We sell motion components from a catalogue to builders of small assembly and pick-and-place machines. They ask for a toothed-belt linear axis as the long horizontal member of a gantry, supplied bare so that they can add their own motor.

1. Working stroke: 650 mm.
2. It carries 60 kg, with the centre of mass up to 100 mm above the mounting face and 30 mm off centre sideways. Thrust at the carriage: 1,100 N.
3. It reaches 3 m/s and 15 m/s² with the full load, and repeats within ±0.1 mm.
4. The drive must fit on either side of either end. Our drive kit has a 62 mm spigot and four M6 screws, 40 mm apart along the travel and 60 mm apart in height. Its coupling ends in an 18 mm expanding plug. Some customers use an 18 mm keyed shaft. The kit peaks at 34 N m.
5. Our tool modules need three hole patterns on the carriage: 4 x 6 M4 at 30 mm with 7 mm centring sleeves, 2 x 4 M6 at 48 mm with 9 mm sleeves, and 3 x 4 M5 at 37.5 mm with 8 mm sleeves.
6. It bolts down with M6 nuts for 8 mm slots. Limit switches clip into a 6 mm slot along the side.
7. At most 1,200 mm long, 160 mm wide and 100 mm high; at most 20 kg.
8. Each end of travel must hold the full thrust, and stop the full load from 1 m/s before metal meets metal.
9. Dry indoor use. Nothing of 4 mm or more that drops from above may reach the guides.
10. Greasing and belt tensioning are done from outside, with the tool mounted.
11. 200 a year, at a middle price. Cost matters, but not ahead of running life.

We have sawing, milling, turning, gear cutting, grinding, sheet metal and assembly in house. Regular suppliers do extrusion, casting, moulding, forging, heat treatment, plating and anodising, and we buy standard parts from stockists.

# The design

**What the loads come to**

1. **Thrust and torque.** The full load, the carriage and the turning parts come to about 64 kg. At 15 m/s² they need 64 x 15 = 960 N, so the 1,100 N rating governs. I allow 4 N m for friction.

2. **Guide load.** The belt pulls at 64 mm above the base and the load's centre may lie at 189 mm. The pitching moment is 1,100 N x 0.125 m = 138 N m.

**Fitting belt, guide and return run under 100 mm**

3. **Guides inside, belt as the lid.** Rails on top of the beam would be simple to mount, but they would lie open to falling parts. I put them in a channel and let the belt's upper run close its opening. The belt is 60 wide under a 59 opening, with its back 3 mm below the lips. A separate steel cover strip would seal better, but it has to be led over the carriage and is one more wearing part.

4. **Two size 15 rails, 40 apart, with four blocks.** Blocks stand 62 apart along the travel. In running, the worst block sees 1,109 N from pitching, 147 N of weight, 221 N from the sideways offset and 266 N sideways, about 1.75 kN against a rating of 11.4 kN. One such rail with two blocks would at least double the load on each. Ball guide life falls with the cube of load, so it would last an eighth as long at best.

5. **A 32-tooth pulley.** AT5 at 32 teeth gives 160 mm a turn and a pitch radius of 25.46 mm. Torque is 1,100 x 0.02546 = 28 N m, or 32 N m with the friction I allow, against the kit's 34. With 36 teeth it would be 35.5 N m. With 25 teeth the return run would rise 11 mm, into the floor that carries the rails. At 32 it runs in its own chamber below them.

6. **The height stack.** Rail seats lie at 27 mm, block tops at 51, the clamp shelf at 57.7, the belt's back at 65 and the tool face at 89.

**Holding and tightening an open belt**

7. **Belt.** Polyurethane with steel cords, 60 wide, 2,070 long. Pretension is 1,250 N. Peak torque makes a difference of 32 / 0.02546 = 1,257 N between the two runs. One gains part of it and the other loses the rest, so the tight run stays below 2,510 N and the slack run stays just taut.

8. **Fourteen teeth in each clamp.** At the catalogue's 35.3 N per centimetre of tooth, fourteen teeth hold 14 x 6 x 35.3 = 2,965 N. Twelve would hold only 2,540 N, and a drive left at the kit's 34 N m could pull 1,250 + 34 / 0.02546 = 2,585 N. A 50 mm belt would need 17 teeth for the same hold and a carriage 30 mm longer. The belt lies between a toothed C45 plate and an aluminium block, screwed metal on metal so that nobody can crush it.

9. **Tension at the carriage.** A sliding idler is usual, but the drive flange must fit at both ends, and its centring bore can't move with a shaft. Each clamp slides 3 mm either way instead. It is pulled by an M6 screw that is reached from the carriage's end. A screw-locking insert keeps the setting. The belt pulls about 7 mm below the screw. The shelf and the carriage plate's notch take that tipping moment, with 0.1 mm of play.

**Ends that take a drive on any side**

10. **Two equal housings.** Each is bored through from side to side, and both flanks have the drive interface. Three of the four bores get snap-in discs. The pulley, its flanges and two 6006 bearings slide in sideways as one unit between circlips. The 54.6 mm flanges pass the 55 mm bore.

11. **Pulley and hollow shaft in one piece of C45.** The 18 H7 bore takes the expanding plug without play, which repeatability needs. A keyway serves keyed shafts. A bearing carries at most about 1.9 kN against 13.8 kN.

12. **Buffers set the length.** A 32 mm polyurethane buffer stands on each housing, 10 mm beyond the stroke. The carriage's nose reaches 88 mm from its middle. The profile is therefore 650 + 2 x (10 + 32 + 88) = 910 mm long. At 410 N/mm, 1,100 N presses a buffer in by 2.7 mm. Stopping 64 kg from 1 m/s takes 32 J, or 12.5 mm. The carriage plate meets the housing at 15 mm.

**Keeping two rails parallel**

13. The left rail lies against a milled shoulder. The right one stands 0.2 mm off its shoulder and is aligned by the carriage. All four blocks bear against a 6 mm keel under the carriage body. Seats and shoulders are milled in one holding, because an extrusion isn't straight enough for ball guides.

**Grease without removing the tool**

14. Two nipples at each end of the carriage plate feed one block each. The ducts run in the plate's underside, round the threaded holes, and are shut by bonded lids. O-rings seal the joints to body and blocks.

**Making, at 200 a year**

- Profile: 6063-T6. The slots, chamber and screw ports come from the extrusion die. Then it is sawn, milled, tapped and anodised.
- Housings, covers, inner plates, carriage plate, carriage body and clamp blocks: milled 6061-T6. Most faces of a casting would need machining anyway.
- Clamp plates: milled C45, blackened.
- Pulleys: turned, hobbed, broached and ground. An involute hob cuts the grooves within 0.03 mm of AT5 flanks.
- Flanges: turned free-cutting steel. Discs: turned acetal with milled tongues.
- Nut strips: sawn steel flat, drilled and tapped. Duct lids: laser-cut 5052 sheet.
- Bought: rails, blocks, belt, bearings, circlips, buffers, nipples, inserts, O-rings, dowels, caps and screws.
- The bare axis has no cables or hoses. Switches and motor belong to the customer.

**Assembly and service**

1. Slide in the nut strips. Screw the left rail to its shoulder and leave the right one snug.
2. Screw the blocks under the carriage body against the keel, and run it on from one end. Tighten the right rail as it passes, then cap the holes.
3. Build each pulley unit into its housing.
4. Feed the belt through the chamber and round both pulleys. Close the clamps on the bench.
5. Slide the clamps in under the lips, then bolt on the housings. Their screws are reached from the outer ends, through passages that cross the side bores.
6. Fit the carriage plate with its lids and nipples, then the tension screws. Set the tension by the span's frequency.
7. Fit inner plates, covers and discs. Run fifty strokes and set the tension again.

For a new belt, the covers, the discs, the drive and the carriage plate come off first.

**Check against the brief**

| Need | Verdict |
|---|---|
| 1. Stroke | Met: 650 mm, with 10 mm to each buffer |
| 2. Load and thrust | Guides and bearings met by calculation, at 1.75 of 11.4 kN and 1.9 of 13.8 kN. Torque isn't shown yet: 32 of 34 N m rests on a guessed 4 N m of friction, which must be measured before release. With more, a drive limited to 32 N m wouldn't give 1,100 N. The belt clamps, with 15% in hand at 34 N m, are to be tested at that pull |
| 3. Speed, acceleration | 960 N of 1,100 N; 3 m/s means 1,125 rpm; to be tested, with the guide supplier's speed limit |
| 3. Repeatability | To be tested with the expanding plug, and with a keyed shaft, whose play adds to the error |
| 4. Drive | Fit met: four equal faces, each with a 62 H7 bore, M6 at 40 x 60 and the 18 H7 shaft bore. With the 4 N m allowed for friction, full thrust takes 32 of the kit's 34 N m. The drive must be limited to 32, at which the belt's slack run stays just taut. One left at 34 could pull 2,585 N, and the clamps hold 2,965 N |
| 5. Tool patterns | Met: 44 holes |
| 6. Slots | Met: two below, one on each side. The housings close the slots' ends, so the M6 nuts must be of the kind that swings in through the slot |
| 7. Size | Met as drawn: 1,081 x 141 x 89 mm. Whether the longer buffers fit into the 119 mm left in length is to be checked when they are sized |
| 7. Mass | About 18 kg as drawn, an estimate; to be weighed with the longer buffers, rails and profile |
| 8. End stops | Thrust met. The 1 m/s stop is missed: the 32 J alone take 12.5 of the 15 mm, and a drive's inertia adds to them. It is to be tested with a drive fitted. A clamp let out more than 2.5 mm would touch before the buffer has done its work, and with the load's centre 100 mm up, two blocks pull at their M4 rail screws with nearly 6 kN each. Before release, longer, softer buffers must bring that pull down to what the rail screws safely hold, and leave room for a clamp let out by its full 3 mm. Their size is to be worked out with the drive's inertia; the profile grows by at least twice what they gain in length, and the rails must grow enough to keep the blocks on them, without pinching the bulging buffers |
| 9. Falling parts | Met: 3 mm gap; fine dust can still enter. Dry indoor air suits the greased rails and the finishes drawn |
| 10. Service from outside | Met: nipples and tension screws open at the carriage plate's ends, below the tool face |
| 11. Price | Not costed; to be worked out for 200 a year before release |
| 11. Running life | The brief sets no distance. At a steady 1.75 kN the guides last (11.4 / 1.75)³ = 276 times the distance behind their rating, preload left out. The belt's life at up to 2,510 N must be had from its supplier |

A crash at full speed is beyond the buffers, so the customer's switches must prevent it. A keyed shaft has some play. Sag over a free span must be measured before the catalogue states one. The model doesn't have the change due before release yet: it still has the 32 mm buffers, with the shorter rails and profile that go with them.

design.py (build123d, millimetres) builds the pieces and their assembly, and ends with product, the parts list, where each made piece names the folder of its shop programs. Its other words: bodies: what moves as one, the first standing still; joins: how the copies of a body hold; joints: a tree, each at 0 in the pose drawn; flexible: thin and springy; stops: copies that meet at the end of a range; couples: gears, screws, belts and cables; order: each copy with the way it comes from, and how far; show: about six seconds of the product at work; in_place: wound, tied or threaded where it sits; carries: the load of its use; yearly: how many are made in a year; spec: the ratings, loads, sizes and flows of such a product; tools: tool points with their payload. Part 1 of 2:

FILE: design.py
"""Toothed-belt portal axis, size 128, stroke 650: the bare axis, without motor. The travel runs along y."""
import math

from build123d import *


UP = (Align.CENTER, Align.CENTER, Align.MIN)
DOWN = (Align.CENTER, Align.CENTER, Align.MAX)
SIDES = (-1, 1)

# Metric threads: pitch, clearance hole; socket cap screws to ISO 4762: head, hexagon key
PITCH = {3: 0.5, 4: 0.7, 5: 0.8, 6: 1.0}
CLEARANCE = {3: 3.4, 4: 4.5, 5: 5.5, 6: 6.6}
HEAD = {3: 5.5, 4: 7.0, 5: 8.5, 6: 10.0}
KEY = {3: 2.5, 4: 3.0, 5: 4.0, 6: 5.0}
LEAD_IN = 0.4

# The axis
WIDTH = 128
STROKE = 650
RESERVE = 10  # from each end of the stroke to its buffer, which can then give 15 before metal meets metal
CARRIAGE_Y = -100

# Belt and pulleys: AT5 to ISO 17396
BELT_W = 60
BELT_TOP = 65
BELT_PITCH = 5
BELT_WEB = 1.5
TOOTH_H = 1.2
TOOTH_TIP = 2.5
TOOTH_FLANK = 25
TEETH = 32
PULLEY_D = 49.7
PITCH_R = TEETH * BELT_PITCH / (2 * math.pi)
AXIS_Z = BELT_TOP - BELT_WEB - PULLEY_D / 2
PULLEY_FACE = 62
PULLEY_L = 100
PULLEY_LAND, PULLEY_TIP_R = 1.1, 0.4  # top of a pulley tooth, and its rounded edges
HOB_MODULE, HOB_ANGLE = 1.5, 20  # in place of an AT5 form hob: the grooves' flanks are involutes within 0.03 of AT5's straight ones
PULLEY_END_D = 29
JOURNAL_D = 30.01  # k5
PULLEY_CHAMFER = 0.5
DRIVE_BORE = 18  # H7: the expanding hub of the user's elastomer coupling clamps in it without play; a keyed stub has its keyway to DIN 6885
KEYWAY_W = 6
KEYWAY_TO = 11.8
FLANGE_D = 54.6  # its upright face reaches past the belt's back, and it passes the bearing seat
FLANGE_T = 1
FLANGE_BORE = 30.1
FLANGE_HUB_D = 37
FLANGE_HUB_H = 0.5
FLANGE_BEVEL = (0.9, 0.3)  # radial, axial

# Ball bearing 6006-2RS and circlip DIN 472 55 x 2
BEARING_BORE, BEARING_D, BEARING_W = 30, 55, 13
BEARING_INNER_D, BEARING_SEAL_D, BEARING_SEAL_SUNK = 38.2, 49, 0.3
BEARING_X = PULLEY_FACE / 2 + FLANGE_T + FLANGE_HUB_H
CIRCLIP_X = BEARING_X + BEARING_W
CIRCLIP_T, CIRCLIP_LUG, CIRCLIP_B, CIRCLIP_HOLE, CIRCLIP_GAP = 2, 6.8, 5, 2.5, 7.6
GROOVE_D, GROOVE_W = 58, 2.15

# Profile
PROFILE_L = 910
PROFILE_H = 73
PROFILE_R, ROOM_R = 0.4, 1.5
OPENING = 59
LEDGE_X, LEDGE_Z = 34, 70
RECESS_X, RECESS_DEPTH = (41, 56), 1
LIP_Z = 68  # underside of the lips; the belt clamps' wings run beneath them
ROOF_Z = 68.5
WALL = 3.5
CHANNEL_X = 41  # half the guide channel
FLOOR_Z = 21
CHAMBER_X, CHAMBER_Z = (33, 36), (4, 17)  # the belt's return chamber
BASE_SLOT_X = 48
BASE_SLOT = (8.1, 4.5, 16, 12.2)  # slot 8 for T-slot nuts: opening, lip, width, depth
SIDE_SLOT = (6.1, 3, 13, 9.2)  # slot 6 for sensor holders
SLOT_BEVEL = 2.5
SLOT_WALL = 3
CLAMP_GROOVE_Z, CLAMP_GROOVE_DEPTH = (4, 9), 4  # takes toe clamps
PORT_X, PORT_PITCH = 55.5, 38  # screw ports for the housings
PORTS = [(side * PORT_X, AXIS_Z + up * PORT_PITCH / 2) for side in SIDES for up in SIDES]
PORT_BOSS, PORT_SLIT, PORT_THREAD = 11, 2.5, 18
RELIEF_W, RELIEF_L, RELIEF_R = 42, 30, 8.5  # the rail seats are milled away where the buffers bulge
PROFILE_DOWEL_DEPTH = 10
END_DOWELS = [(side * 39, 16.5) for side in SIDES]
DOWEL_D, DOWEL_L, DOWEL_LEAD = 5, 16, 0.8  # ISO 8734
DOWEL_FIT = 0.02  # under size (P7) in the piece that keeps the pin, over size (F7) in the one that comes off it
DOWEL_PRESS, DOWEL_SLIP = DOWEL_D - DOWEL_FIT, DOWEL_D + DOWEL_FIT

# Guide: two profile rails of size 15 to ISO 12090
RAIL_X, RAIL_Z = 20, 27
RAIL_L, RAIL_W, RAIL_H, RAIL_WAIST = 825, 15, 15, 11
RAIL_PITCH, RAIL_HOLES = 60, 14
RAIL_SINK_D, RAIL_SINK = 7.5, 5.3
RAIL_CAP_D, RAIL_CAP_T = 7.6, 1.1
RAIL_FLOAT = 0.2  # the left rail lies against its shoulder, all four blocks against the carriage's keel; the right rail is aligned by the carriage
RAIL_YS = [(k - (RAIL_HOLES - 1) / 2) * RAIL_PITCH for k in range(RAIL_HOLES)]
SEAT_STOCK = 0.5
PAD_X, RIB_Z = (9, 28), 29.5  # the rib's milled face is the shoulder: it reaches past the chamfer of the rail's foot and stays under the blocks
STRIP_W, STRIP_T = 9.525, 5
STRIP_SLOT = (4.8, 2, 10.2, 7.5)
BLOCK_Y = 31
BLOCK_W, BLOCK_H, BLOCK_GAP, BLOCK_L, BLOCK_STEEL_L = 34, 24, 4.3, 61.4, 39.4
BLOCK_HOLES, BLOCK_THREAD = 26, 5
BLOCK_PORT = 23  # from the block's middle to the grease port in its cap
BLOCK_CAP_SUNK, BLOCK_SEAL_T, BLOCK_CHAMFER, BLOCK_PLAY = 0.3, 1.2, 0.5, 0.05

# End housing
HOUSING_L, HOUSING_H = 81, 81
HOUSING_R, HOUSING_CHAMFER = 1.5, 1
PULLEY_Y = PROFILE_L / 2 + HOUSING_L / 2
POCKET_W, POCKET_H, POCKET_Z, POCKET_R = 2 * BEARING_X, 68, 39, 8.5
INNER_WALL = 12
BELT_SLOT_W, BELT_SLOT_R = 63, 2.5
BELT_SLOTS = [(9.5, 17.5), (60, 69)]
HOUSING_SINK_D, HOUSING_GRIP = 10.5, 10
HOUSING_DOWEL_DEPTH = 9
PILOT_D, PILOT_DEPTH = 62, 2.5  # H7, centres the drive flange
DRIVE_HOLES, DRIVE_THREAD = (40, 60), 12  # four M6 for the drive flange
# Polyurethane buffers: one holds the full thrust within 3 mm. The stop from 1 m/s is missed until longer, softer ones are sized with the drive's inertia
BUFFER_D, BUFFER_H, BUFFER_PLATE, BUFFER_STUD, BUFFER_Z = 25, 32, 2, 10, 39.5
DISC_D, DISC_BEVEL = 60, 1  # a blade gets behind the rim to lever it out
DISC_PLAY, DISC_SKIRT, DISC_WALL = 0.1, 10, 1.2
DISC_TONGUES, DISC_WINDOW = 8, 16  # windows leave tongues of the skirt, which a thumb snaps in
BARB_D, BARB = 55.8, (1.3, 0.3, 0.45)  # lengths of lead-in, crest and return ramp
BARB_GROOVE_D, BARB_GROOVE_X = 56, WIDTH / 2 - PILOT_DEPTH - DISC_SKIRT - DISC_PLAY

# Red plates
COVER_W, COVER_H, COVER_T, COVER_BEVEL, COVER_R = 124, 77, 4.5, 3.5, 0.5
COVER_HOLES, COVER_SINK_D = (106, 60), 6.8
SPIGOT_H, SPIGOT_PLAY = 1.5, 0.1
INNER_W, INNER_H, INNER_T = 70, 15, 10
INNER_PLAY, INNER_R = 0.2, 3
INNER_HOLES, INNER_HOLE_Z, INNER_SINK_D = 60, 75.5, 6
M3_SINK, M3_THREAD = 3, 8

# Carriage plate
PLATE_W, PLATE_L, PLATE_T, PLATE_TOP = 141, 210, 15, 89
SKIRT_T, SKIRT_H = 5, 15
PLATE_BEVEL, SKIRT_BEVEL, PLATE_CHAMFER = 3.5, 2.5, 2
NOTCH_W, NOTCH_Z, NOTCH_R = 56, 77.1, 0.75
# Hole grids for centring sleeves H7: thread, recess, its depth, pitch, columns, rows
GRIDS = [(4, 7, 1.6, 30, 4, 6), (6, 9, 2.1, 48, 2, 4), (5, 8, 2.1, 37.5, 3, 4)]
RECESS_CHAMFER = 0.3
PLATE_SCREWS = [(side * 24, row * 46) for side in SIDES for row in (-1, 0, 1)]
M5_SINK_D, PLATE_SINK = 9.5, 5.5
PLATE_DOWELS, PLATE_DOWEL_DEPTH = [(side * 16.5, side * 27) for side in SIDES], 8
NIPPLE_X, NIPPLE_Z = 19, 81.5
NIPPLE_SINK_D, NIPPLE_HEAD_D, NIPPLE_HEAD_H = 7, 6.5, 2
NIPPLE_D, NIPPLE_L, NIPPLE_SEAT = 5, 5.5, 9  # drive-in funnel nipple DIN 3405
NIPPLE_RIBS, RIB_PITCH, RIB_D, RIB_ROOT_D = 3, 1.5, 5.08, 4.7  # barbs on its shank
# Grease runs from each nipple through a short gallery into a duct in the plate's underside, which leads it round the threads and past the belt's end
GREASE_D, GREASE_Y, GALLERY_DEPTH = 3.4, BLOCK_Y - BLOCK_PORT, 24
GREASE_PORTS = [(side * RAIL_X, end * GREASE_Y) for side in SIDES for end in SIDES]
DUCT_W, DUCT_X, DUCT_Y = 2.4, 7.75, 82
DUCT = [(NIPPLE_X, DUCT_Y), (DUCT_X, DUCT_Y), (DUCT_X, GREASE_Y), (RAIL_X, GREASE_Y)]
LID_W, LID_T, LID_SEAT_W, LID_SEAT = 6.2, 0.91, 6.4, 1  # a strip, bonded in flush with epoxy, shuts each duct; body and belt clamp back it
ORING_BORE, ORING_CORD, ORING_ROOM_D, ORING_ROOM = 3.5, 1.2, 6, 0.95

# Belt clamps
# Block and toothed plate are pinned and screwed together, metal on metal, beside the belt. Fourteen whole teeth hold 2,965 N; the belt pulls at most 2,585 N with the drive at 34 N m.
GRIP_TEETH, GRIP_T, GRIP_R, GRIP_GROOVE, GRIP_FLANK = 14, 5.8, 2, 2.57, 30
CLAMP_L = GRIP_TEETH * BELT_PITCH
GRIP_Y = (PLATE_L - CLAMP_L) / 2
CLAMP_W, CLAMP_H, CLAMP_CHAMFER, CLAMP_FACE_L = 54, 12, 0.5, 3  # the face that shows
CLAMP_HEAD_L = 50
WING_W, WING_T = 78, 2.5
CHEEK_H, CHEEK_GAP = BELT_WEB + TOOTH_H, BELT_W + 0.5  # the cheeks centre the belt
CHEEK_X, CLAMP_SINK, M3_SINK_D = 34.5, 3.2, 6
CLAMP_SCREWS = [(side * CHEEK_X, row * 27) for side in SIDES for row in (-1, 0, 1)]
CLAMP_PINS, PIN_D, PIN_L, PIN_LEAD, PIN_DEPTH = [(side * CHEEK_X, 11) for side in SIDES], 3, 8, 0.5, 4.4  # ISO 8734
# Each clamp slides between the body's shelf and the plate's notch, which guide it and take its tipping moment; its screw only pulls.
# The belt's tension is set from outside, with the plate on, and a screw-locking insert keeps it.
TAKE_UP, CLAMP_PLAY = 3, 0.1  # from its place as drawn a clamp can be drawn in or let out this far
TENSION_Z, TENSION_SINK_D, TENSION_SINK = BELT_TOP + CLAMP_H / 2, 10.5, 6.5
INSERT_D, INSERT_L = 7.3, 9  # thread EG M6 to DIN 8140

# Carriage body
BODY_W, NECK_W, NECK_CHAMFER = 78, NOTCH_W - 2 * CLAMP_PLAY, 0.8
FOOT_Z, FOOT_TOP = RAIL_Z + BLOCK_H, 64.5
SHELF_Z, ARM_Z = BELT_TOP - BELT_WEB - GRIP_T, BELT_TOP + WING_T + CLAMP_PLAY  # floor and roof of the mouth that takes a clamp's tail
COLUMN_Y, ARM_Y = PLATE_L / 2 - CLAMP_L - TAKE_UP, PLATE_L / 2 - CLAMP_HEAD_L - TAKE_UP
FORK_W, FORK_R = 14, 3.3  # the tension screw passes between the arms
WELL_W, WELL_L, WELL_Z = 24, 10, 66.5  # room for its tip, behind the insert
WELL_Y = COLUMN_Y - INSERT_L - WELL_L / 2
KEEL_W, KEEL_Z = 2 * RAIL_X - BLOCK_W, 30.5
NOSE_W, NOSE_FROM, NOSE_R = 22, 64, 4.5
NOSE_Y = PROFILE_L / 2 - BUFFER_H - STROKE / 2 - RESERVE
BLOCK_SCREWS = [(side * RAIL_X + i * BLOCK_HOLES / 2, end * BLOCK_Y + j * BLOCK_HOLES / 2) for side in SIDES for end in SIDES for i in SIDES for j in SIDES]
BLOCK_SCREW_Z, M4_SINK_D = FOOT_Z + 2, 7.5
BODY_THREAD, BODY_DOWEL_DEPTH = 12, 9.5

# The belt's length
FIRST_TOOTH = GRIP_Y - (GRIP_TEETH - 1) / 2 * BELT_PITCH  # from the carriage's middle
BELT_PATH = 4 * PULLEY_Y - 2 * FIRST_TOOTH + TEETH * BELT_PITCH  # from the first tooth to the last
BELT_STRETCH = 2  # about, at its pretension of 1,250 N, which keeps the slack run taut at peak torque
BELT_TEETH = round((BELT_PATH - BELT_STRETCH) / BELT_PITCH) + 1
TAUT_PITCH = BELT_PATH / (BELT_TEETH - 1)


def across(y, facing):
    """The plane at y whose normal points toward facing * y."""
    return Plane((0, y, 0), x_dir=(1, 0, 0), z_dir=(0, facing, 0))


def on_end(y, facing, points):
    """Places at (x, z) on that plane."""
    return [across(y, facing).location * Pos(x, -facing * z) for x, z in points]


def grid(pitches, columns=2, rows=2):
    return [((i - (columns - 1) / 2) * pitches[0], (j - (rows - 1) / 2) * pitches[1]) for i in range(columns) for j in range(rows)]


def drilled_depth(d, thread):
    """A blind thread's core hole runs three pitches deeper."""
    return thread + 3 * PITCH[d]


def tapped_hole(d, thread):
    """The room of a blind tapped hole, from z = 0 down."""
    with BuildPart(mode=Mode.PRIVATE) as room:
        Cylinder(d / 2, thread, align=DOWN)
        Cylinder((d - PITCH[d]) / 2, drilled_depth(d, thread), align=DOWN)
    return room.part


def plain_hole(d, depth, lead=0.0):
    """The room of a hole with a lead-in, from z = 0 down."""
    with BuildPart(mode=Mode.PRIVATE) as room:
        Cylinder(d / 2, depth, align=DOWN)
        if lead:
            Cone(d / 2, d / 2 + lead, lead, align=DOWN)
    return room.part


M3_HOLE = tapped_hole(3, M3_THREAD)


def t_slot(opening, lip, width, depth, bevel):
    """A T-slot whose mouth lies at the origin and which runs in along +y."""
    half = [(opening / 2, -1), (opening / 2, lip), (width / 2, lip), (width / 2, depth - bevel), (width / 2 - bevel, depth)]
    with BuildSketch(mode=Mode.PRIVATE) as slot:
        Polygon(*dict.fromkeys(half + [(-x, y) for x, y in half[::-1]]), align=None)
    return slot.sketch


def profile_section():
    """The section as extruded, in x and z, with stock on the rail seats and their shoulders."""
    edge, seat, shoulder = WIDTH / 2, RAIL_Z + SEAT_STOCK, RAIL_X - RAIL_W / 2 + SEAT_STOCK
    recess_z, corner = PROFILE_H - RECESS_DEPTH, (Align.MIN, Align.MIN)
    ports = [(x, z) for x, z in PORTS if x > 0]
    with BuildSketch(mode=Mode.PRIVATE) as side_room:
        with Locations((CHANNEL_X + WALL, BASE_SLOT[3] + SLOT_WALL)):
            Rectangle(edge - CHANNEL_X - 2 * WALL, ROOF_Z - BASE_SLOT[3] - SLOT_WALL, align=corner)
        with Locations((edge, AXIS_Z)):
            Rectangle(2 * (SIDE_SLOT[3] + SLOT_WALL), SIDE_SLOT[2] + 2 * SLOT_WALL, mode=Mode.SUBTRACT)
        with Locations(*ports):
            Rectangle(PORT_BOSS, PORT_BOSS, mode=Mode.SUBTRACT)
        fillet(side_room.vertices(), ROOM_R)
        with Locations(*ports):
            Circle((6 - PITCH[6]) / 2)
            Rectangle(PORT_BOSS / 2 + ROOM_R, PORT_SLIT, align=(Align.MAX, Align.CENTER))
    with BuildSketch(mode=Mode.PRIVATE) as section:
        Polygon((0, 0), (edge, 0), (edge, PROFILE_H), (RECESS_X[1], PROFILE_H), (RECESS_X[1], recess_z), (RECESS_X[0], recess_z), (RECESS_X[0], PROFILE_H),
                (LEDGE_X, PROFILE_H), (LEDGE_X, LEDGE_Z), (OPENING / 2, LEDGE_Z), (OPENING / 2, LIP_Z), (CHANNEL_X, LIP_Z), (CHANNEL_X, FLOOR_Z),
                (PAD_X[1], FLOOR_Z), (PAD_X[1], seat), (shoulder, seat), (shoulder, RIB_Z), (PAD_X[0], RIB_Z), (PAD_X[0], FLOOR_Z), (0, FLOOR_Z), align=None)
        Polygon((0, CHAMBER_Z[0]), (CHAMBER_X[1], CHAMBER_Z[0]), (CHAMBER_X[1], CHAMBER_Z[1] - 2 * WALL), (CHAMBER_X[0], CHAMBER_Z[1] - WALL),
                (CHAMBER_X[0], CHAMBER_Z[1]), (0, CHAMBER_Z[1]), align=None, mode=Mode.SUBTRACT)
        with Locations((BASE_SLOT_X, 0)):
            add(t_slot(*BASE_SLOT, SLOT_BEVEL), mode=Mode.SUBTRACT)
        with Locations(Location((edge, AXIS_Z), 90)):
            add(t_slot(*SIDE_SLOT, SLOT_BEVEL), mode=Mode.SUBTRACT)
        with Locations(Location((RAIL_X, RAIL_Z), 180)):
            add(t_slot(*STRIP_SLOT, 0), mode=Mode.SUBTRACT)
        with Locations((edge - CLAMP_GROOVE_DEPTH, CLAMP_GROOVE_Z[0])):
            Rectangle(CLAMP_GROOVE_DEPTH, CLAMP_GROOVE_Z[1] - CLAMP_GROOVE_Z[0], align=corner, mode=Mode.SUBTRACT)
        fillet([v for v in section.vertices() if v.X > 0], PROFILE_R)
        add(side_room.sketch, mode=Mode.SUBTRACT)
        mirror(about=Plane.YZ)
    return section.sketch


def seat_span(side):
    """From the shoulder to the outer edge of a milled rail seat."""
    return side * (RAIL_X - RAIL_W / 2 - RAIL_FLOAT * (side > 0)), side * PAD_X[1]


def make_profile():
    section, port, dowel = profile_section(), plain_hole(6, PORT_THREAD), plain_hole(DOWEL_SLIP, PROFILE_DOWEL_DEPTH, LEAD_IN)
    with BuildPart() as profile:
        with BuildSketch(Plane.XZ):
            add(section)
        extrude(amount=PROFILE_L / 2, both=True)
        for shoulder, outer in map(seat_span, SIDES):
            with Locations(((shoulder + outer) / 2, 0, RAIL_Z)):
                Box(abs(outer - shoulder), PROFILE_L, RIB_Z - RAIL_Z, align=UP, mode=Mode.SUBTRACT)
        with BuildSketch(Plane.XY.offset(FLOOR_Z)):
            with GridLocations(1, PROFILE_L, 1, 2):
                RectangleRounded(RELIEF_W, 2 * RELIEF_L, RELIEF_R)
        extrude(amount=RIB_Z - FLOOR_Z, mode=Mode.SUBTRACT)
        for end in SIDES:
            with Locations(*on_end(end * PROFILE_L / 2, end, PORTS)):
                add(port, mode=Mode.SUBTRACT)
            with Locations(*on_end(end * PROFILE_L / 2, end, END_DOWELS)):
                add(dowel, mode=Mode.SUBTRACT)
    return profile.part


def make_nut_strip():
    with BuildPart() as strip:
        Box(STRIP_W, RAIL_L, STRIP_T, align=DOWN)
        with Locations(*[(0, y, 0) for y in RAIL_YS]):
            Hole(4 / 2)
    return strip.part


COVER_SCREWS = [(x, HOUSING_H / 2 + z) for x, z in grid(COVER_HOLES)]
INNER_SCREWS = [(side * INNER_HOLES / 2, INNER_HOLE_Z) for side in SIDES]
BORE_GROOVES = [(GROOVE_D, CIRCLIP_X), (BARB_GROOVE_D, BARB_GROOVE_X)]


def make_housing():
    """The face that meets the profile lies at y = 0, the cover's face toward -y."""
    dowel, drive_hole = plain_hole(DOWEL_PRESS, HOUSING_DOWEL_DEPTH, LEAD_IN), tapped_hole(6, DRIVE_THREAD)
    pilot, bore = plain_hole(PILOT_D, PILOT_DEPTH, LEAD_IN), plain_hole(BEARING_D, WIDTH / 2, LEAD_IN)
    with BuildPart() as housing:
        with BuildSketch(Plane.XZ):
            RectangleRounded(WIDTH, HOUSING_H, HOUSING_R, align=(Align.CENTER, Align.MIN))
        extrude(amount=HOUSING_L)
        ends = housing.edges().group_by(Axis.Y)
        chamfer(ends[0] + ends[-1], HOUSING_CHAMFER)
        # pulley pocket, belt passages and the seat of the inner plate
        with BuildSketch(Plane.XZ.offset(INNER_WALL)):
            with Locations((0, POCKET_Z)):
                RectangleRounded(POCKET_W, POCKET_H, POCKET_R)
        extrude(amount=HOUSING_L, mode=Mode.SUBTRACT)
        with BuildSketch(Plane.XZ):
            for low, high in BELT_SLOTS:
                with Locations((0, (low + high) / 2)):
                    RectangleRounded(BELT_SLOT_W, high - low, BELT_SLOT_R)
        extrude(amount=INNER_WALL, mode=Mode.SUBTRACT)
        with BuildSketch(Plane.XZ):
            with Locations((0, HOUSING_H)):
                RectangleRounded(INNER_W + 2 * INNER_PLAY, 2 * INNER_H, BELT_SLOT_R)
        extrude(amount=INNER_T, mode=Mode.SUBTRACT)
        # both sides take a bearing, its circlip, and a sealing disc or the drive
        for side in SIDES:
            face = Plane((side * WIDTH / 2, -HOUSING_L / 2, AXIS_Z), x_dir=(0, 1, 0), z_dir=(side, 0, 0))
            with Locations(face):
                add(pilot, mode=Mode.SUBTRACT)
                with Locations((0, 0, -PILOT_DEPTH)):
                    add(bore, mode=Mode.SUBTRACT)
                for d, x in BORE_GROOVES:
                    with Locations((0, 0, x - WIDTH / 2)):
                        Cylinder(d / 2, GROOVE_W, align=UP, mode=Mode.SUBTRACT)
                with GridLocations(*DRIVE_HOLES, 2, 2):
                    add(drive_hole, mode=Mode.SUBTRACT)
        with Locations(*on_end(-HOUSING_L, -1, PORTS)):
            CounterBoreHole(CLEARANCE[6] / 2, HOUSING_SINK_D / 2, HOUSING_L - HOUSING_GRIP)
        with Locations(*on_end(-HOUSING_L, -1, COVER_SCREWS), *on_end(-INNER_T, 1, INNER_SCREWS)):
            add(M3_HOLE, mode=Mode.SUBTRACT)
        with Locations(*on_end(0, 1, END_DOWELS)):
            add(dowel, mode=Mode.SUBTRACT)
        with Locations(*on_end(0, 1, [(0, BUFFER_Z)])):
            Cylinder(6 / 2, INNER_WALL, align=DOWN, mode=Mode.SUBTRACT)
    return housing.part


SPIGOT = (POCKET_W - 2 * SPIGOT_PLAY, POCKET_H - 2 * SPIGOT_PLAY, POCKET_R - SPIGOT_PLAY)
SPIGOT_Y = POCKET_Z - HOUSING_H / 2


def make_end_cover():
    """It seats on z = 0; the spigot beneath enters the pulley pocket."""
    with BuildPart() as cover:
        Box(COVER_W, COVER_H, COVER_T, align=UP)
        chamfer(cover.edges().group_by(Axis.Z)[-1], COVER_BEVEL)
        with BuildSketch():
            RectangleRounded(COVER_W, COVER_H, COVER_R)
        extrude(amount=COVER_T, mode=Mode.INTERSECT)
        with BuildSketch():
            with Locations((0, SPIGOT_Y)):
                RectangleRounded(*SPIGOT)
        extrude(amount=-SPIGOT_H)
        chamfer(cover.edges().group_by(Axis.Z)[0], LEAD_IN)
        with Locations((0, 0, COVER_T)):
            with GridLocations(*COVER_HOLES, 2, 2):
                CounterBoreHole(CLEARANCE[3] / 2, COVER_SINK_D / 2, M3_SINK)
    return cover.part


def make_inner_plate():
    """Its top edge lies at y = 0, its visible face at z = 0."""
    with BuildPart() as plate:
        Box(INNER_W, INNER_H, INNER_T, align=(Align.CENTER, Align.MAX, Align.MAX))
        fillet(plate.edges().filter_by(Axis.Z).group_by(Axis.Y)[0], INNER_R)
        chamfer(plate.edges().filter_by(Axis.X).group_by(Axis.Y)[-1].sort_by(Axis.Z)[-1], HOUSING_CHAMFER)
        with Locations(*[(x, z - HOUSING_H, 0) for x, z in INNER_SCREWS]):
            CounterBoreHole(CLEARANCE[3] / 2, INNER_SINK_D / 2, M3_SINK)
    return plate.part


def disc_outline():
    """The sealing disc's outside, from the skirt's end to the rim: diameter, distance from that end."""
    skirt, (lead, crest, ramp) = BEARING_D - DISC_PLAY, BARB
    return [(BEARING_D - LEAD_IN, 0), (BARB_D, lead), (BARB_D, lead + crest), (skirt, lead + crest + ramp), (skirt, DISC_SKIRT),
            (DISC_D - 2 * DISC_BEVEL, DISC_SKIRT), (DISC_D, DISC_SKIRT + DISC_BEVEL), (DISC_D, DISC_SKIRT + PILOT_DEPTH)]


DISC_HOLLOW = BEARING_D - DISC_PLAY - 2 * DISC_WALL


def make_sealing_disc():
    """Its outer face lies at z = 0; the barbs on its tongues snap into a groove of the bearing bore."""
    tip = -PILOT_DEPTH - DISC_SKIRT
    with BuildPart() as disc:
        with BuildSketch(Plane.XZ):
            Polygon((0, 0), (0, -PILOT_DEPTH), (DISC_HOLLOW / 2, -PILOT_DEPTH), (DISC_HOLLOW / 2, tip), *[(d / 2, tip + z) for d, z in disc_outline()], align=None)
        revolve(axis=Axis.Z)
        with BuildSketch(Plane.XY.offset(-PILOT_DEPTH)):
            with PolarLocations(DISC_D / 2, DISC_TONGUES):
                Rectangle(DISC_WINDOW, DISC_WINDOW)
        extrude(amount=-DISC_SKIRT, mode=Mode.SUBTRACT)
    return disc.part


def involute(r):
    """The angle by which a pulley tooth's flank has turned at radius r."""
    roll = math.acos(HOB_MODULE * TEETH / 2 * math.cos(math.radians(HOB_ANGLE)) / r)
    return math.tan(roll) - roll


def groove_flank(r, way):
    """A point on the flank of the groove that is centred on +x."""
    angle = math.pi / TEETH - PULLEY_LAND / PULLEY_D - involute(PULLEY_D / 2) + involute(r)
    return r * math.cos(angle), way * r * math.sin(angle)


def make_pulley():
    """Toothed pulley and hollow shaft in one, about z."""
    root, tip = PULLEY_D / 2 - TOOTH_H, PULLEY_D / 2 + 0.1
    with BuildSketch() as groove:
        with BuildLine():
            for way in SIDES:
                ThreePointArc(*[groove_flank(r, way) for r in (root, (root + tip) / 2, tip)])
            ThreePointArc(groove_flank(root, -1), (root, 0), groove_flank(root, 1))
            Line(groove_flank(tip, -1), groove_flank(tip, 1))
        make_face()
    bore, stub, end, c = DRIVE_BORE / 2, PULLEY_END_D / 2, PULLEY_L / 2, PULLEY_CHAMFER
    with BuildPart() as pulley:
        with BuildSketch(Plane.XZ):
            Polygon((bore, 0), (JOURNAL_D / 2, 0), (JOURNAL_D / 2, CIRCLIP_X), (stub, CIRCLIP_X + 2 * c), (stub, end - c), (stub - c, end), (bore + c, end), (bore, end - c), align=None)
            mirror(about=Plane.XZ)
        revolve(axis=Axis.Z)
        with BuildSketch() as rim:
            Circle(PULLEY_D / 2)
            with PolarLocations(0, TEETH):
                add(groove.sketch, mode=Mode.SUBTRACT)
            fillet([v for v in rim.vertices() if math.hypot(v.X, v.Y) > root + TOOTH_H / 2], PULLEY_TIP_R)
            Circle(stub, mode=Mode.SUBTRACT)
        extrude(amount=PULLEY_FACE / 2, both=True)
        with BuildSketch():
            Rectangle(KEYWAY_TO, KEYWAY_W, align=(Align.MIN, Align.CENTER))
        extrude(amount=end, both=True, mode=Mode.SUBTRACT)
    return pulley.part


def make_pulley_flange():
    """The belt's side lies at z = 0; the hub bears on the bearing's inner ring."""
    bore, rim, hub = FLANGE_BORE / 2, FLANGE_D / 2, FLANGE_HUB_D / 2
    with BuildPart() as flange:
        with BuildSketch(Plane.XZ):
            Polygon((bore + LEAD_IN, 0), (rim - FLANGE_BEVEL[0], 0), (rim, FLANGE_BEVEL[1]), (rim, FLANGE_T), (hub, FLANGE_T), (hub, FLANGE_T + FLANGE_HUB_H),
                    (bore, FLANGE_T + FLANGE_HUB_H), (bore, LEAD_IN), align=None)
        revolve(axis=Axis.Z)
    return flange.part


SKIRT_Z = PLATE_TOP - PLATE_T - SKIRT_H
NIPPLES = [(side * NIPPLE_X, NIPPLE_Z) for side in SIDES]


def plate_outline():
    """The carriage plate's outer section in x and z, anticlockwise."""
    edge = PLATE_W / 2
    half = [(edge - SKIRT_BEVEL, SKIRT_Z), (edge, SKIRT_Z + SKIRT_BEVEL), (edge, PLATE_TOP - PLATE_BEVEL), (edge - PLATE_BEVEL, PLATE_TOP)]
    return half + [(-x, z) for x, z in half[::-1]]


def duct_course(width):
    """The rear right grease duct in plan, at that width."""
    with BuildSketch(mode=Mode.PRIVATE) as course:
        for (x0, y0), (x1, y1) in zip(DUCT, DUCT[1:]):
            SlotCenterPoint(((x0 + x1) / 2, (y0 + y1) / 2), (x1, y1), width)
    return course.sketch


def make_carriage_plate():
    dowel = plain_hole(DOWEL_SLIP, PLATE_DOWEL_DEPTH, LEAD_IN)
    recesses = [plain_hole(recess, depth, RECESS_CHAMFER) for thread, recess, depth, *_ in GRIDS]
    ducts = [(duct_course(LID_SEAT_W), LID_SEAT), (duct_course(DUCT_W), NIPPLE_Z - NOTCH_Z)]
    with BuildPart() as plate:
        with BuildSketch(Plane.XZ):
            Polygon(*plate_outline(), align=None)
        extrude(amount=PLATE_L / 2, both=True)
        ends = plate.edges().group_by(Axis.Y)
        chamfer(ends[0] + ends[-1], PLATE_CHAMFER)
        with BuildSketch(Plane.XZ):
            with Locations((0, SKIRT_Z)):
                Rectangle(PLATE_W - 2 * SKIRT_T, 2 * SKIRT_H)
                RectangleRounded(NOTCH_W, 2 * (NOTCH_Z - SKIRT_Z), NOTCH_R)
        extrude(amount=PLATE_L / 2, both=True, mode=Mode.SUBTRACT)
        with Locations((0, 0, PLATE_TOP)):
            for (thread, *_, pitch, columns, rows), recess in zip(GRIDS, recesses):
                with GridLocations(pitch, pitch, columns, rows):
                    Hole(thread / 2)
                    add(recess, mode=Mode.SUBTRACT)
            with Locations(*PLATE_SCREWS):
                CounterBoreHole(CLEARANCE[5] / 2, M5_SINK_D / 2, PLATE_SINK)
        with Locations(*[Location((x, y, NOTCH_Z), (180, 0, 0)) for x, y in PLATE_DOWELS]):
            add(dowel, mode=Mode.SUBTRACT)
        # nipple seats and galleries, and the four ducts with the seats of their lids
        for end in SIDES:
            with Locations(*on_end(end * PLATE_L / 2, end, NIPPLES)):
                for d, depth in [(NIPPLE_SINK_D, NIPPLE_HEAD_H), (NIPPLE_D, NIPPLE_SEAT), (GREASE_D, GALLERY_DEPTH)]:
                    Cylinder(d / 2, depth, align=DOWN, mode=Mode.SUBTRACT)
        for course, depth in ducts:
            with BuildSketch(Plane.XY.offset(NOTCH_Z)):
                add(course)
                mirror(about=Plane.YZ)
                mirror(about=Plane.XZ)
            extrude(amount=depth, dir=(0, 0, 1), mode=Mode.SUBTRACT)
    return plate.part


def make_duct_lid():
    """Its middle lies at z = 0; turned over, it fits the other side's ducts."""
    course = duct_course(LID_W)
    with BuildPart() as lid:
        with BuildSketch():
            add(course)
            with Locations(DUCT[-1]):
                Circle(DUCT_W / 2, mode=Mode.SUBTRACT)
        extrude(amount=LID_T / 2, both=True)
    return lid.part


def keel_outline():
    """The keel between the blocks with a nose at each end, anticlockwise: x, y, corner radius."""
    nose, keel = NOSE_W / 2, KEEL_W / 2
    return [(keel, -NOSE_FROM, NOSE_R), (keel, NOSE_FROM, NOSE_R), (nose, NOSE_FROM, 1), (nose, NOSE_Y, 1), (-nose, NOSE_Y, 1), (-nose, NOSE_FROM, 1),
            (-keel, NOSE_FROM, NOSE_R), (-keel, -NOSE_FROM, NOSE_R), (-nose, -NOSE_FROM, 1), (-nose, -NOSE_Y, 1), (nose, -NOSE_Y, 1), (nose, -NOSE_FROM, 1)]


def make_carriage_body():
    plate_thread, dowel = tapped_hole(5, BODY_THREAD), plain_hole(DOWEL_PRESS, BODY_DOWEL_DEPTH, LEAD_IN)
    with BuildPart() as body:
        # shelf, column, and the neck, whose arms reach over the clamps' tails to the outer plate screws
        with Locations((0, 0, FOOT_Z)):
            Box(BODY_W, 2 * NOSE_Y, SHELF_Z - FOOT_Z, align=UP)
            Box(BODY_W, 2 * COLUMN_Y, FOOT_TOP - FOOT_Z, align=UP)
            Box(NECK_W, 2 * COLUMN_Y, NOTCH_Z - FOOT_Z, align=UP)
        with Locations((0, 0, ARM_Z)):
            Box(NECK_W, 2 * ARM_Y, NOTCH_Z - ARM_Z, align=UP)
        chamfer(body.edges().filter_by(Axis.Y).group_by(Axis.Z)[-1], NECK_CHAMFER)
        with BuildSketch(Plane.XY.offset(WELL_Z)):
            with GridLocations(1, 2 * ARM_Y, 1, 2):
                RectangleRounded(FORK_W, 2 * (ARM_Y - COLUMN_Y), FORK_R)
            with GridLocations(1, 2 * WELL_Y, 1, 2):
                SlotOverall(WELL_W, WELL_L)
        extrude(amount=NOTCH_Z - WELL_Z, mode=Mode.SUBTRACT)
        with BuildSketch(Plane.XY.offset(KEEL_Z)) as keel:
            Polygon(*[(x, y) for x, y, r in keel_outline()], align=None)
            for x, y, r in keel_outline():
                fillet(keel.vertices().sort_by_distance((x, y, 0))[0], r)
        extrude(amount=FOOT_Z - KEEL_Z)
        with Locations((0, 0, NOTCH_Z)):
            with Locations(*BLOCK_SCREWS):
                CounterBoreHole(CLEARANCE[4] / 2, M4_SINK_D / 2, NOTCH_Z - BLOCK_SCREW_Z, NOTCH_Z - FOOT_Z)
            with Locations(*GREASE_PORTS):
                CounterBoreHole(GREASE_D / 2, ORING_ROOM_D / 2, ORING_ROOM, NOTCH_Z - FOOT_Z)
            with Locations(*PLATE_SCREWS):
                add(plate_thread, mode=Mode.SUBTRACT)
            with Locations(*PLATE_DOWELS):
                add(dowel, mode=Mode.SUBTRACT)
        for end in SIDES:
            with Locations(*on_end(end * COLUMN_Y, end, [(0, TENSION_Z)])):
                Cylinder(INSERT_D / 2, INSERT_L, align=DOWN, mode=Mode.SUBTRACT)
    return body.part


def make_clamp_block():
    """It lies on the belt's back at z = 0, with a cheek down each side of the belt; its face looks toward -y."""
    face, from_front = -CLAMP_L / 2, (Align.CENTER, Align.MIN, Align.MIN)
    pin = plain_hole(PIN_D + DOWEL_FIT, CHEEK_H + WING_T, LEAD_IN)
    with BuildPart() as block:
        # the head runs in the plate's notch, the wings under the profile's lips
        with Locations((0, face, 0)):
            Box(NECK_W, CLAMP_HEAD_L, CLAMP_H, align=from_front)
        chamfer(block.edges().filter_by(Axis.Y).group_by(Axis.Z)[-1], NECK_CHAMFER)
        with Locations((0, face, -CHEEK_H)):
            Box(WING_W, CLAMP_L, CHEEK_H + WING_T, align=from_front)
            Box(CHEEK_GAP, CLAMP_L, CHEEK_H, align=from_front, mode=Mode.SUBTRACT)
        chamfer(block.edges().filter_by(Axis.X).group_by(Axis.Y)[-1].sort_by(Axis.Z)[-1], NECK_CHAMFER)
        with Locations(*[(side * (CLAMP_W + WING_W) / 2, face, -CHEEK_H) for side in SIDES]):
            Box(WING_W, CLAMP_FACE_L, CHEEK_H + CLAMP_H, align=from_front, mode=Mode.SUBTRACT)
        chamfer(block.edges().group_by(Axis.Y)[0], CLAMP_CHAMFER)
        with Locations(*[(x, y, WING_T) for x, y in CLAMP_SCREWS]):
            CounterBoreHole(CLEARANCE[3] / 2, M3_SINK_D / 2, CLAMP_SINK)
        with Locations(*[Location((x, y, -CHEEK_H), (180, 0, 0)) for x, y in CLAMP_PINS]):
            add(pin, mode=Mode.SUBTRACT)
        with Locations(*on_end(face, -1, [(0, CLAMP_H / 2)])):
            CounterBoreHole(CLEARANCE[6] / 2, TENSION_SINK_D / 2, TENSION_SINK)
    return block.part


def make_clamp_plate():
    """The tops of its teeth lie at z = 0; the block's cheeks seat on the lands beside them."""
    pin = plain_hole(PIN_D - DOWEL_FIT, GRIP_T - TOOTH_H, LEAD_IN)
    with BuildPart() as plate:
        with BuildSketch(Plane.XY.offset(-TOOTH_H)):
            RectangleRounded(WING_W, CLAMP_L, GRIP_R)
        extrude(amount=TOOTH_H - GRIP_T)
        chamfer(plate.edges().group_by(Axis.Z)[0], CLAMP_CHAMFER)
        Box(BELT_W, CLAMP_L, TOOTH_H, align=DOWN)
        floor, mouth = GRIP_GROOVE / 2, GRIP_GROOVE / 2 + TOOTH_H * math.tan(math.radians(GRIP_FLANK))
        with BuildSketch(Plane.YZ):
            with GridLocations(BELT_PITCH, 1, GRIP_TEETH, 1):
                Polygon((-floor, -TOOTH_H), (floor, -TOOTH_H), (mouth, 0), (-mouth, 0), align=None)
        extrude(amount=BELT_W / 2, both=True, mode=Mode.SUBTRACT)
        with Locations(*CLAMP_SCREWS):
            Hole(3 / 2)
        with Locations(*[(x, y, -TOOTH_H) for x, y in CLAMP_PINS]):
            add(pin, mode=Mode.SUBTRACT)
    return plate.part


# Bought pieces

NEAR_RUN = PULLEY_Y + CARRIAGE_Y - FIRST_TOOTH  # from the belt's first tooth to the top of the near pulley
FAR_RUN = PULLEY_Y - CARRIAGE_Y - FIRST_TOOTH


def belt_point(s, r):
    """y and z, from the pulleys' height, of the point s along the belt from its first tooth, at radius r."""
    wrap = math.pi * PITCH_R
    s -= NEAR_RUN
    for end in SIDES:
        if s <= 0:
            return end * (PULLEY_Y + s), -end * r
        if s <= wrap:
            return end * (PULLEY_Y + r * math.sin(s / PITCH_R)), -end * r * math.cos(s / PITCH_R)
        s -= wrap + (2 * PULLEY_Y if end < 0 else 0)
    return PULLEY_Y - s, r


def make_belt():
    """Drawn taut, as it sits."""
    land, back = PULLEY_D / 2, PULLEY_D / 2 + BELT_WEB
    tip, root = TOOTH_TIP / 2, TOOTH_TIP / 2 + TOOTH_H * math.tan(math.radians(TOOTH_FLANK))
    first, last = -BELT_PITCH / 2, BELT_PATH + BELT_PITCH / 2
    tooth = [(-root, land), (-tip, land - TOOTH_H), (tip, land - TOOTH_H), (root, land)]
    teeth = [belt_point(k * TAUT_PITCH + u, r) for k in range(BELT_TEETH) for u, r in tooth]
    with BuildPart() as belt:
        with BuildSketch(Plane.YZ):
            with BuildLine():
                Polyline((-PULLEY_Y, back), belt_point(first, back), belt_point(first, land), *teeth, belt_point(last, land), belt_point(last, back), (PULLEY_Y, back))
                for end in SIDES:
                    ThreePointArc((end * PULLEY_Y, back), (end * (PULLEY_Y + back), 0), (end * PULLEY_Y, -back))
                Line((-PULLEY_Y, -back), (PULLEY_Y, -back))
            make_face()
        extrude(amount=BELT_W / 2, both=True)
    return belt.part


def rail_section(play):
    w, n, h = RAIL_W / 2 + play, RAIL_WAIST / 2 + play, RAIL_H
    half = [(w, -play), (w, h * 0.45), (n, h * 0.58), (n, h * 0.68), (w, h * 0.8), (w, h * 0.95 + play), (w - h * 0.05, h + play)]
    return half + [(-x, z) for x, z in half[::-1]]


def make_rail():
    with BuildPart() as rail:
        with BuildSketch(Plane.XZ):
            Polygon(*rail_section(0), align=None)
        extrude(amount=RAIL_L / 2, both=True)
        with Locations(*[(0, y, RAIL_H) for y in RAIL_YS]):
            CounterBoreHole(CLEARANCE[4] / 2, RAIL_SINK_D / 2, RAIL_SINK)
    return rail.part


def block_slice(width, top, length):
    """A length of the guide block that rides on the rail; z = 0 is the rail's underside."""
    with BuildPart(mode=Mode.PRIVATE) as part:
        with BuildSketch(Plane.XZ) as section:
            with Locations((0, BLOCK_GAP)):
                Rectangle(width, top - BLOCK_GAP, align=(Align.CENTER, Align.MIN))
            chamfer(section.vertices(), BLOCK_CHAMFER)
            Polygon(*rail_section(BLOCK_PLAY), align=None, mode=Mode.SUBTRACT)
        extrude(amount=length / 2, both=True)
    return part.part


def make_guide_block():
    """Steel body, with a ball return cap and a wiper at each end; the cap toward -y takes grease from above."""
    steel = block_slice(BLOCK_W, BLOCK_H, BLOCK_STEEL_L)
    caps = block_slice(BLOCK_W - 1, BLOCK_H - BLOCK_CAP_SUNK, BLOCK_L - 2 * BLOCK_SEAL_T)
    wipers = block_slice(BLOCK_W - 2, BLOCK_H - 2, BLOCK_L)
    with BuildPart() as block:
        add([steel, caps, wipers])
        with Locations((0, 0, BLOCK_H)):
            with GridLocations(BLOCK_HOLES, BLOCK_HOLES, 2, 2):
                Hole(4 / 2, BLOCK_THREAD)
            with Locations((0, -BLOCK_PORT)):
                CounterBoreHole(GREASE_D / 2, ORING_ROOM_D / 2, ORING_ROOM, BLOCK_H - RAIL_H)
    return block.part


def make_rail_cap():
    with BuildPart() as cap:
        Cylinder(RAIL_CAP_D / 2, RAIL_CAP_T, align=DOWN)
        chamfer(cap.edges().sort_by(Axis.Z)[0], LEAD_IN)
    return cap.part


def make_bearing_inner():
    with BuildPart() as ring:
        Cylinder(BEARING_INNER_D / 2, BEARING_W, align=UP)
        Hole(BEARING_BORE / 2)
    return ring.part


def make_bearing_outer():
    """The outer ring with its two seals."""
    with BuildPart() as ring:
        Cylinder(BEARING_D / 2, BEARING_W, align=UP)
        Hole(BEARING_INNER_D / 2 + 0.05)
        with Locations((0, 0, 0), (0, 0, BEARING_W)):
            Cylinder(BEARING_SEAL_D / 2, 2 * BEARING_SEAL_SUNK, mode=Mode.SUBTRACT)
    return ring.part


def make_circlip():
    outer = GROOVE_D / 2
    reach, aside = outer - CIRCLIP_LUG + CIRCLIP_HOLE, CIRCLIP_GAP / 2 + CIRCLIP_HOLE
    turn = math.asin(aside / reach)
    with BuildPart() as ring:
        with BuildSketch() as flat:
            Circle(outer + CIRCLIP_B)
            with Locations((0, -0.2 * CIRCLIP_B)):
                Circle(outer - 0.8 * CIRCLIP_B, mode=Mode.SUBTRACT)
            with Locations(Location((0, 0, 0), (0, 0, math.degrees(turn)))):
                with Locations((-CIRCLIP_GAP / 4, -outer)):
                    Rectangle(2 * CIRCLIP_HOLE + CIRCLIP_GAP / 2, 2 * CIRCLIP_LUG)
            mirror(about=Plane.YZ)
            Circle(outer, mode=Mode.INTERSECT)
            Rectangle(CIRCLIP_GAP, 2 * outer, align=(Align.CENTER, Align.MAX), mode=Mode.SUBTRACT)
            fillet(flat.vertices(), 0.2 * CIRCLIP_B)
            with Locations(*[(side * aside, -reach * math.cos(turn)) for side in SIDES]):
                Circle(CIRCLIP_HOLE / 2, mode=Mode.SUBTRACT)
        extrude(amount=CIRCLIP_T)
    return ring.part


def make_dowel(d, length, lead):
    with BuildPart() as pin:
        with Locations((0, 0, lead)):
            Cylinder(d / 2, length - lead, align=UP)
        fillet(pin.edges().sort_by(Axis.Z)[-1], lead / 2)
        Cone(d / 2 - lead * math.tan(math.radians(15)), d / 2, lead, align=UP)
    return pin.part


def make_locking_insert():
    """A coil of stainless wire; one of its turns is a polygon, which grips the screw's flanks."""
    with BuildPart() as insert:
        Cylinder(INSERT_D / 2, INSERT_L, align=DOWN)
        Hole(6 / 2)
    return insert.part


def make_buffer_stud():
    with BuildPart() as stud:
        Cylinder(BUFFER_D / 2, BUFFER_PLATE, align=UP)
        Cylinder(6 / 2, BUFFER_STUD, align=DOWN)
    return stud.part


def make_buffer_pad():
    with BuildPart() as pad:
        with Locations((0, 0, BUFFER_PLATE)):
            Cylinder(BUFFER_D / 2, BUFFER_H - BUFFER_PLATE, align=UP)
        fillet(pad.edges().sort_by(Axis.Z)[-1], 2)
    return pad.part


def make_nipple():
    """The head stands on z = 0; a sprung ball shuts the funnel."""
    head, root, crest = NIPPLE_HEAD_D / 2, RIB_ROOT_D / 2, RIB_D / 2
    rib = [(crest, RIB_PITCH - LEAD_IN), (crest, RIB_PITCH), (root, RIB_PITCH)]
    ribs = [(r, k * RIB_PITCH + z - NIPPLE_L) for k in range(NIPPLE_RIBS) for r, z in rib]
    with BuildPart() as nipple:
        with BuildSketch(Plane.XZ):
            Polygon((0, -1), (GREASE_D / 2, -1), (GREASE_D / 2, -NIPPLE_L), (root, -NIPPLE_L), *ribs, (root, 0), (head, 0),
                    (head, NIPPLE_HEAD_H - 0.3), (head - 0.3, NIPPLE_HEAD_H), (head - 0.7, NIPPLE_HEAD_H), (0.8, 0.8), (0.8, 0), (0, 0), align=None)
        revolve(axis=Axis.Z)
        with Locations((0, 0, 0.2)):
            Sphere(0.9)
    return nipple.part


def make_o_ring():
    with BuildPart() as ring:
        Torus((ORING_BORE + ORING_CORD) / 2, ORING_CORD / 2)
    return ring.part


def make_screw(d, length):
    """Socket cap screw to ISO 4762; the head stands on z = 0."""
    with BuildPart() as screw:
        Cylinder(HEAD[d] / 2, d, align=UP)
        chamfer(screw.edges().group_by(Axis.Z)[-1], 0.1 * d)
        Cylinder(d / 2, length, align=DOWN)
        chamfer(screw.edges().group_by(Axis.Z)[0], 0.12 * d)
        with BuildSketch(Plane.XY.offset(d)):
            RegularPolygon(KEY[d] / 2, 6, major_radius=False)
        extrude(amount=-0.55 * d, mode=Mode.SUBTRACT)
    return screw.part

# Places. Of each pair the near one comes first; the far pulley is driven, from the right.
TURNED = [Rot(0, 0, 0), Rot(0, 0, 180)]
HOUSINGS = [turn * Pos(0, -PROFILE_L / 2, 0) for turn in TURNED]
CARRIAGE = Pos(0, CARRIAGE_Y, 0)
CLAMPS = [CARRIAGE * turn * Pos(0, -GRIP_Y, BELT_TOP) for turn in TURNED]
SHAFTS = [Location((0, end * PULLEY_Y, AXIS_Z), (0, 90, 0)) for end in SIDES]
SHAFT_ENDS = [shaft * Rot(90 - side * 90, 0, 0) for shaft in SHAFTS for side in SIDES]
MESH = [-end * math.degrees(-(run + math.pi * PITCH_R / 2) % TAUT_PITCH / PITCH_R) for end, run in zip(SIDES, (NEAR_RUN, FAR_RUN))]
RAILS = [Pos(side * RAIL_X, 0, RAIL_Z) for side in SIDES]
BLOCKS = [CARRIAGE * rail * turn * Pos(0, BLOCK_Y, 0) for rail in RAILS for turn in TURNED[::-1]]

if __name__ == "__main__":
    housing, cover, inner_plate, disc = make_housing(), make_end_cover(), make_inner_plate(), make_sealing_disc()
    pulley, flange, inner_ring, outer_ring, circlip = make_pulley(), make_pulley_flange(), make_bearing_inner(), make_bearing_outer(), make_circlip()
    strip, rail, cap, block = make_nut_strip(), make_rail(), make_rail_cap(), make_guide_block()
    clamp_block, clamp_plate, insert, lid = make_clamp_block(), make_clamp_plate(), make_locking_insert(), make_duct_lid()
    dowel, pin = make_dowel(DOWEL_D, DOWEL_L, DOWEL_LEAD), make_dowel(PIN_D, PIN_L, PIN_LEAD)
    stud, pad, nipple, o_ring = make_buffer_stud(), make_buffer_pad(), make_nipple(), make_o_ring()
    m3x6, m3x8, m3x12, m4x6, m4x16 = make_screw(3, 6), make_screw(3, 8), make_screw(3, 12), make_screw(4, 6), make_screw(4, 16)
    m5x14, m6x25, m6x80 = make_screw(5, 14), make_screw(6, 25), make_screw(6, 80)
    assembly = Compound(children=[
        Location((0, 0, 0)) * make_profile(),  # Profile-1
        *[at * Pos(0, 0, -STRIP_SLOT[1]) * strip for at in RAILS],  # Nut strip
        *[at * rail for at in RAILS],  # Rail
        *[at * Pos(0, y, RAIL_H - RAIL_SINK) * m4x16 for at in RAILS for y in RAIL_YS],  # Rail screw
        *[at * Pos(0, y, RAIL_H) * cap for at in RAILS for y in RAIL_YS],  # Rail cap
        *[at * housing for at in HOUSINGS],  # End housing
        *[at * hole * m6x25 for at in HOUSINGS for hole in on_end(-HOUSING_GRIP, -1, PORTS)],  # Housing screw
        *[at * hole * dowel for at in HOUSINGS for hole in on_end(-DOWEL_L / 2, 1, END_DOWELS)],  # Housing dowel
        *[at * hole * stud for at in HOUSINGS for hole in on_end(0, 1, [(0, BUFFER_Z)])],  # Buffer stud
        *[at * hole * pad for at in HOUSINGS for hole in on_end(0, 1, [(0, BUFFER_Z)])],  # Buffer
        *[at * face * cover for at in HOUSINGS for face in on_end(-HOUSING_L, -1, [(0, HOUSING_H / 2)])],  # End cover
        *[at * hole * m3x8 for at in HOUSINGS for hole in on_end(M3_SINK - COVER_T - HOUSING_L, -1, COVER_SCREWS)],  # Cover screw
        *[at * Pos(0, 0, HOUSING_H) * Rot(0, 0, 180) * Rot(90, 0, 0) * inner_plate for at in HOUSINGS],  # Inner plate
        *[at * hole * m3x12 for at in HOUSINGS for hole in on_end(-M3_SINK, 1, INNER_SCREWS)],  # Inner plate screw
        *[at * Rot(0, 0, turn) * pulley for at, turn in zip(SHAFTS, MESH)],  # Pulley
        *[at * Pos(0, 0, PULLEY_FACE / 2) * flange for at in SHAFT_ENDS],  # Pulley flange
        *[at * Pos(0, 0, BEARING_X) * inner_ring for at in SHAFT_ENDS],  # Bearing inner ring
        *[at * Pos(0, 0, BEARING_X) * outer_ring for at in SHAFT_ENDS],  # Bearing outer ring
        *[at * Pos(0, 0, CIRCLIP_X) * Rot(0, 0, 90) * circlip for at in SHAFT_ENDS],  # Circlip
        *[at * Pos(0, 0, WIDTH / 2) * disc for at in SHAFT_ENDS[:3]],  # Sealing disc
        Location((0, 0, AXIS_Z)) * make_belt(),  # Belt-1
        *[at * block for at in BLOCKS],  # Guide block
        CARRIAGE * make_carriage_body(),  # Carriage body-1
        *[CARRIAGE * Pos(x, y, BLOCK_SCREW_Z) * m4x6 for x, y in BLOCK_SCREWS],  # Block screw
        *[CARRIAGE * Pos(x, y, z - ORING_ROOM / 2) * o_ring for z in (FOOT_Z, NOTCH_Z) for x, y in GREASE_PORTS],  # O-ring
        *[CARRIAGE * Pos(x, y, NOTCH_Z - BODY_DOWEL_DEPTH + 0.5) * dowel for x, y in PLATE_DOWELS],  # Carriage dowel
        *[at * Pos(0, 0, -BELT_WEB) * clamp_plate for at in CLAMPS],  # Clamp plate
        *[at * clamp_block for at in CLAMPS],  # Clamp block
        *[at * Pos(x, y, -CHEEK_H - PIN_DEPTH) * pin for at in CLAMPS for x, y in CLAMP_PINS],  # Clamp dowel
        *[at * Pos(x, y, WING_T - CLAMP_SINK) * m3x6 for at in CLAMPS for x, y in CLAMP_SCREWS],  # Clamp screw
        *[CARRIAGE * hole * insert for end in SIDES for hole in on_end(end * COLUMN_Y, end, [(0, TENSION_Z)])],  # Locking insert
        *[CARRIAGE * hole * m6x80 for end in SIDES for hole in on_end(end * (PLATE_L / 2 - TENSION_SINK), end, [(0, TENSION_Z)])],  # Tension screw
        CARRIAGE * make_carriage_plate(),  # Carriage plate-1
        *[CARRIAGE * Pos(0, 0, NOTCH_Z + LID_T / 2) * turn * Rot(0, over, 0) * lid for turn in TURNED for over in (0, 180)],  # Duct lid
        *[CARRIAGE * Pos(x, y, PLATE_TOP - PLATE_SINK) * m5x14 for x, y in PLATE_SCREWS],  # Plate screw
        *[CARRIAGE * hole * nipple for end in SIDES for hole in on_end(end * (PLATE_L / 2 - NIPPLE_HEAD_H), end, NIPPLES)],  # Grease nipple
    ])


def copies(name, last, first=1):
    return [f"{name}-{k}" for k in range(first, last + 1)]


def put(names, way, travel):
    return {"put": [names] if isinstance(names, str) else names, "from": way, "travel": travel}


def made(folder, material, finish):
    return {"folder": folder, "material": material, "finish": finish}


def screw(size):
    return {"bought": f"ISO4762 {size}", "finish": "zinc steel"}


ABOVE, BELOW, LEFT, RIGHT, NEAR, FAR = [0, 0, 1], [0, 0, -1], [-1, 0, 0], [1, 0, 0], [0, -1, 0], [0, 1, 0]


def end_unit(n, name, inward):
    """Pulley unit and housing of one end, built aside."""
    left, right = 2 * n - 1, 2 * n
    return {"group": name, "steps": [
        {"put": [f"End housing-{n}"]},
        put(f"Circlip-{left}", LEFT, 25),
        {"group": f"{name} pulley", "steps": [
            {"put": [f"Pulley-{n}"]},
            *[step for k, way in ((left, LEFT), (right, RIGHT)) for step in (put(f"Pulley flange-{k}", way, 35), put([f"Bearing inner ring-{k}", f"Bearing outer ring-{k}"], way, 35))]]},
        put(f"@{name} pulley", RIGHT, 130),
        put(f"Circlip-{right}", RIGHT, 25),
        put(copies("Housing dowel", right, left), inward, 15),
        put([f"Buffer stud-{n}", f"Buffer-{n}"], inward, 15)]}


def clamp_unit(n, name):
    """One belt clamp, closed on the bench."""
    return {"group": name, "steps": [
        {"put": [f"Clamp plate-{n}"]},
        put(copies("Clamp dowel", 2 * n, 2 * n - 1), ABOVE, 10),
        put(f"Clamp block-{n}", ABOVE, 15),
        put(copies("Clamp screw", 6 * n, 6 * n - 5), ABOVE, 15)]}


AL = "aluminium 6061-T6"
RED, BLACK, CLEAR = "#d0223a anodised aluminium", "#26272a anodised aluminium", "#d6d6da anodised aluminium"
BUFFER = f"polyurethane stop buffer {BUFFER_D} x {BUFFER_H}, 90 Shore A, 410 N/mm, stud M6 x {BUFFER_STUD}"
BEARING = {"bought": "deep-groove ball bearing 6006-2RS, 30 x 55 x 13, 13.8 kN", "material": "bearing steel", "finish": "ground steel"}
DOWEL = {"bought": "hardened dowel pin 5 m6 x 16, steel, ISO 8734", "material": "hardened steel, 60 HRC", "finish": "ground steel", "grams": 2.47}
TRAVEL = [side * (STROKE / 2 + RESERVE) - CARRIAGE_Y for side in SIDES]
THRUST = 1100  # N, which takes 28 N m at the pulley
DRIVE_TORQUE = 32000  # N mm: the peak that the user's motor and gearbox must give, friction included
FEED = TEETH * BELT_PITCH / 360  # mm of travel a degree

# The axis is sold without motor, sensors or cables: the user's gearbox drives the hollow shaft of Pulley-2 through a coupling with an expanding hub.
product = {
    "name": "Toothed-belt portal axis 128 x 650",
    "yearly": 200,
    "pieces": {
        "Profile": made("profile", "aluminium 6063-T6", CLEAR),
        "Nut strip": made("nut_strip", "mild steel S235", "zinc steel"),
        "End housing": made("end_housing", AL, BLACK),
        "End cover": made("end_cover", AL, RED),
        "Inner plate": made("inner_plate", AL, RED),
        "Sealing disc": made("sealing_disc", "acetal (POM)", "black plastic"),
        "Pulley": made("pulley", "steel C45", "blackened steel"),
        "Pulley flange": made("pulley_flange", "free-cutting steel 11SMnPb30", "zinc steel"),
        "Carriage plate": made("carriage_plate", AL, CLEAR),
        "Carriage body": made("carriage_body", AL, CLEAR),
        "Clamp block": made("clamp_block", AL, BLACK),
        "Clamp plate": made("clamp_plate", "steel C45", "blackened steel"),
        "Duct lid": made("duct_lid", "aluminium 5052-H32", "aluminium"),
        "Belt": {"bought": f"timing belt AT5, {BELT_W} wide, open, {BELT_TEETH * BELT_PITCH} long, polyurethane with steel cords", "material": "polyurethane rubber", "finish": "#222226 rubber", "grams": 408, "flexible": True},
        "Rail": {"bought": f"profile rail 15, {RAIL_L} long", "material": "bearing steel", "finish": "ground steel", "grams": 1196},
        "Guide block": {"bought": "ball guide carriage for profile rail 15, low, 24 high, top grease port, 11.4 kN", "material": "bearing steel", "finish": "ground steel", "grams": 140,
                        "threads": [{"male": False, "d": 4, "pitch": PITCH[4], "from": [x, y, BLOCK_H], "to": [x, y, BLOCK_H - BLOCK_THREAD]} for x, y in grid((BLOCK_HOLES, BLOCK_HOLES))]},
        "Rail cap": {"bought": f"rail hole cap C4, {RAIL_CAP_D} x {RAIL_CAP_T}", "material": "acetal (POM)", "finish": "green plastic", "grams": 0.07},
        "Bearing inner ring": {**BEARING, "grams": 36},
        "Bearing outer ring": {**BEARING, "grams": 80},
        "Circlip": {"bought": "bore circlip DIN 472 55 x 2, groove 58 x 2.15", "material": "spring steel", "finish": "blackened spring steel", "grams": 9.5},
        "Buffer stud": {"bought": BUFFER, "material": "zinc steel", "finish": "zinc steel", "grams": 10,
                        "threads": [{"male": True, "d": 6, "pitch": PITCH[6], "from": [0, 0, 0], "to": [0, 0, -BUFFER_STUD]}]},
        "Buffer": {"bought": BUFFER, "material": "polyurethane rubber, 90 Shore A", "finish": "#b8742a rubber", "grams": 18},
        "Grease nipple": {"bought": "funnel grease nipple DIN 3405, drive-in, shank 5", "material": "steel", "finish": "zinc steel", "grams": 0.9},
        "O-ring": {"bought": f"ORING {ORING_BORE}x{ORING_CORD}", "material": "rubber NBR"},
        "Housing dowel": DOWEL,
        "Carriage dowel": DOWEL,
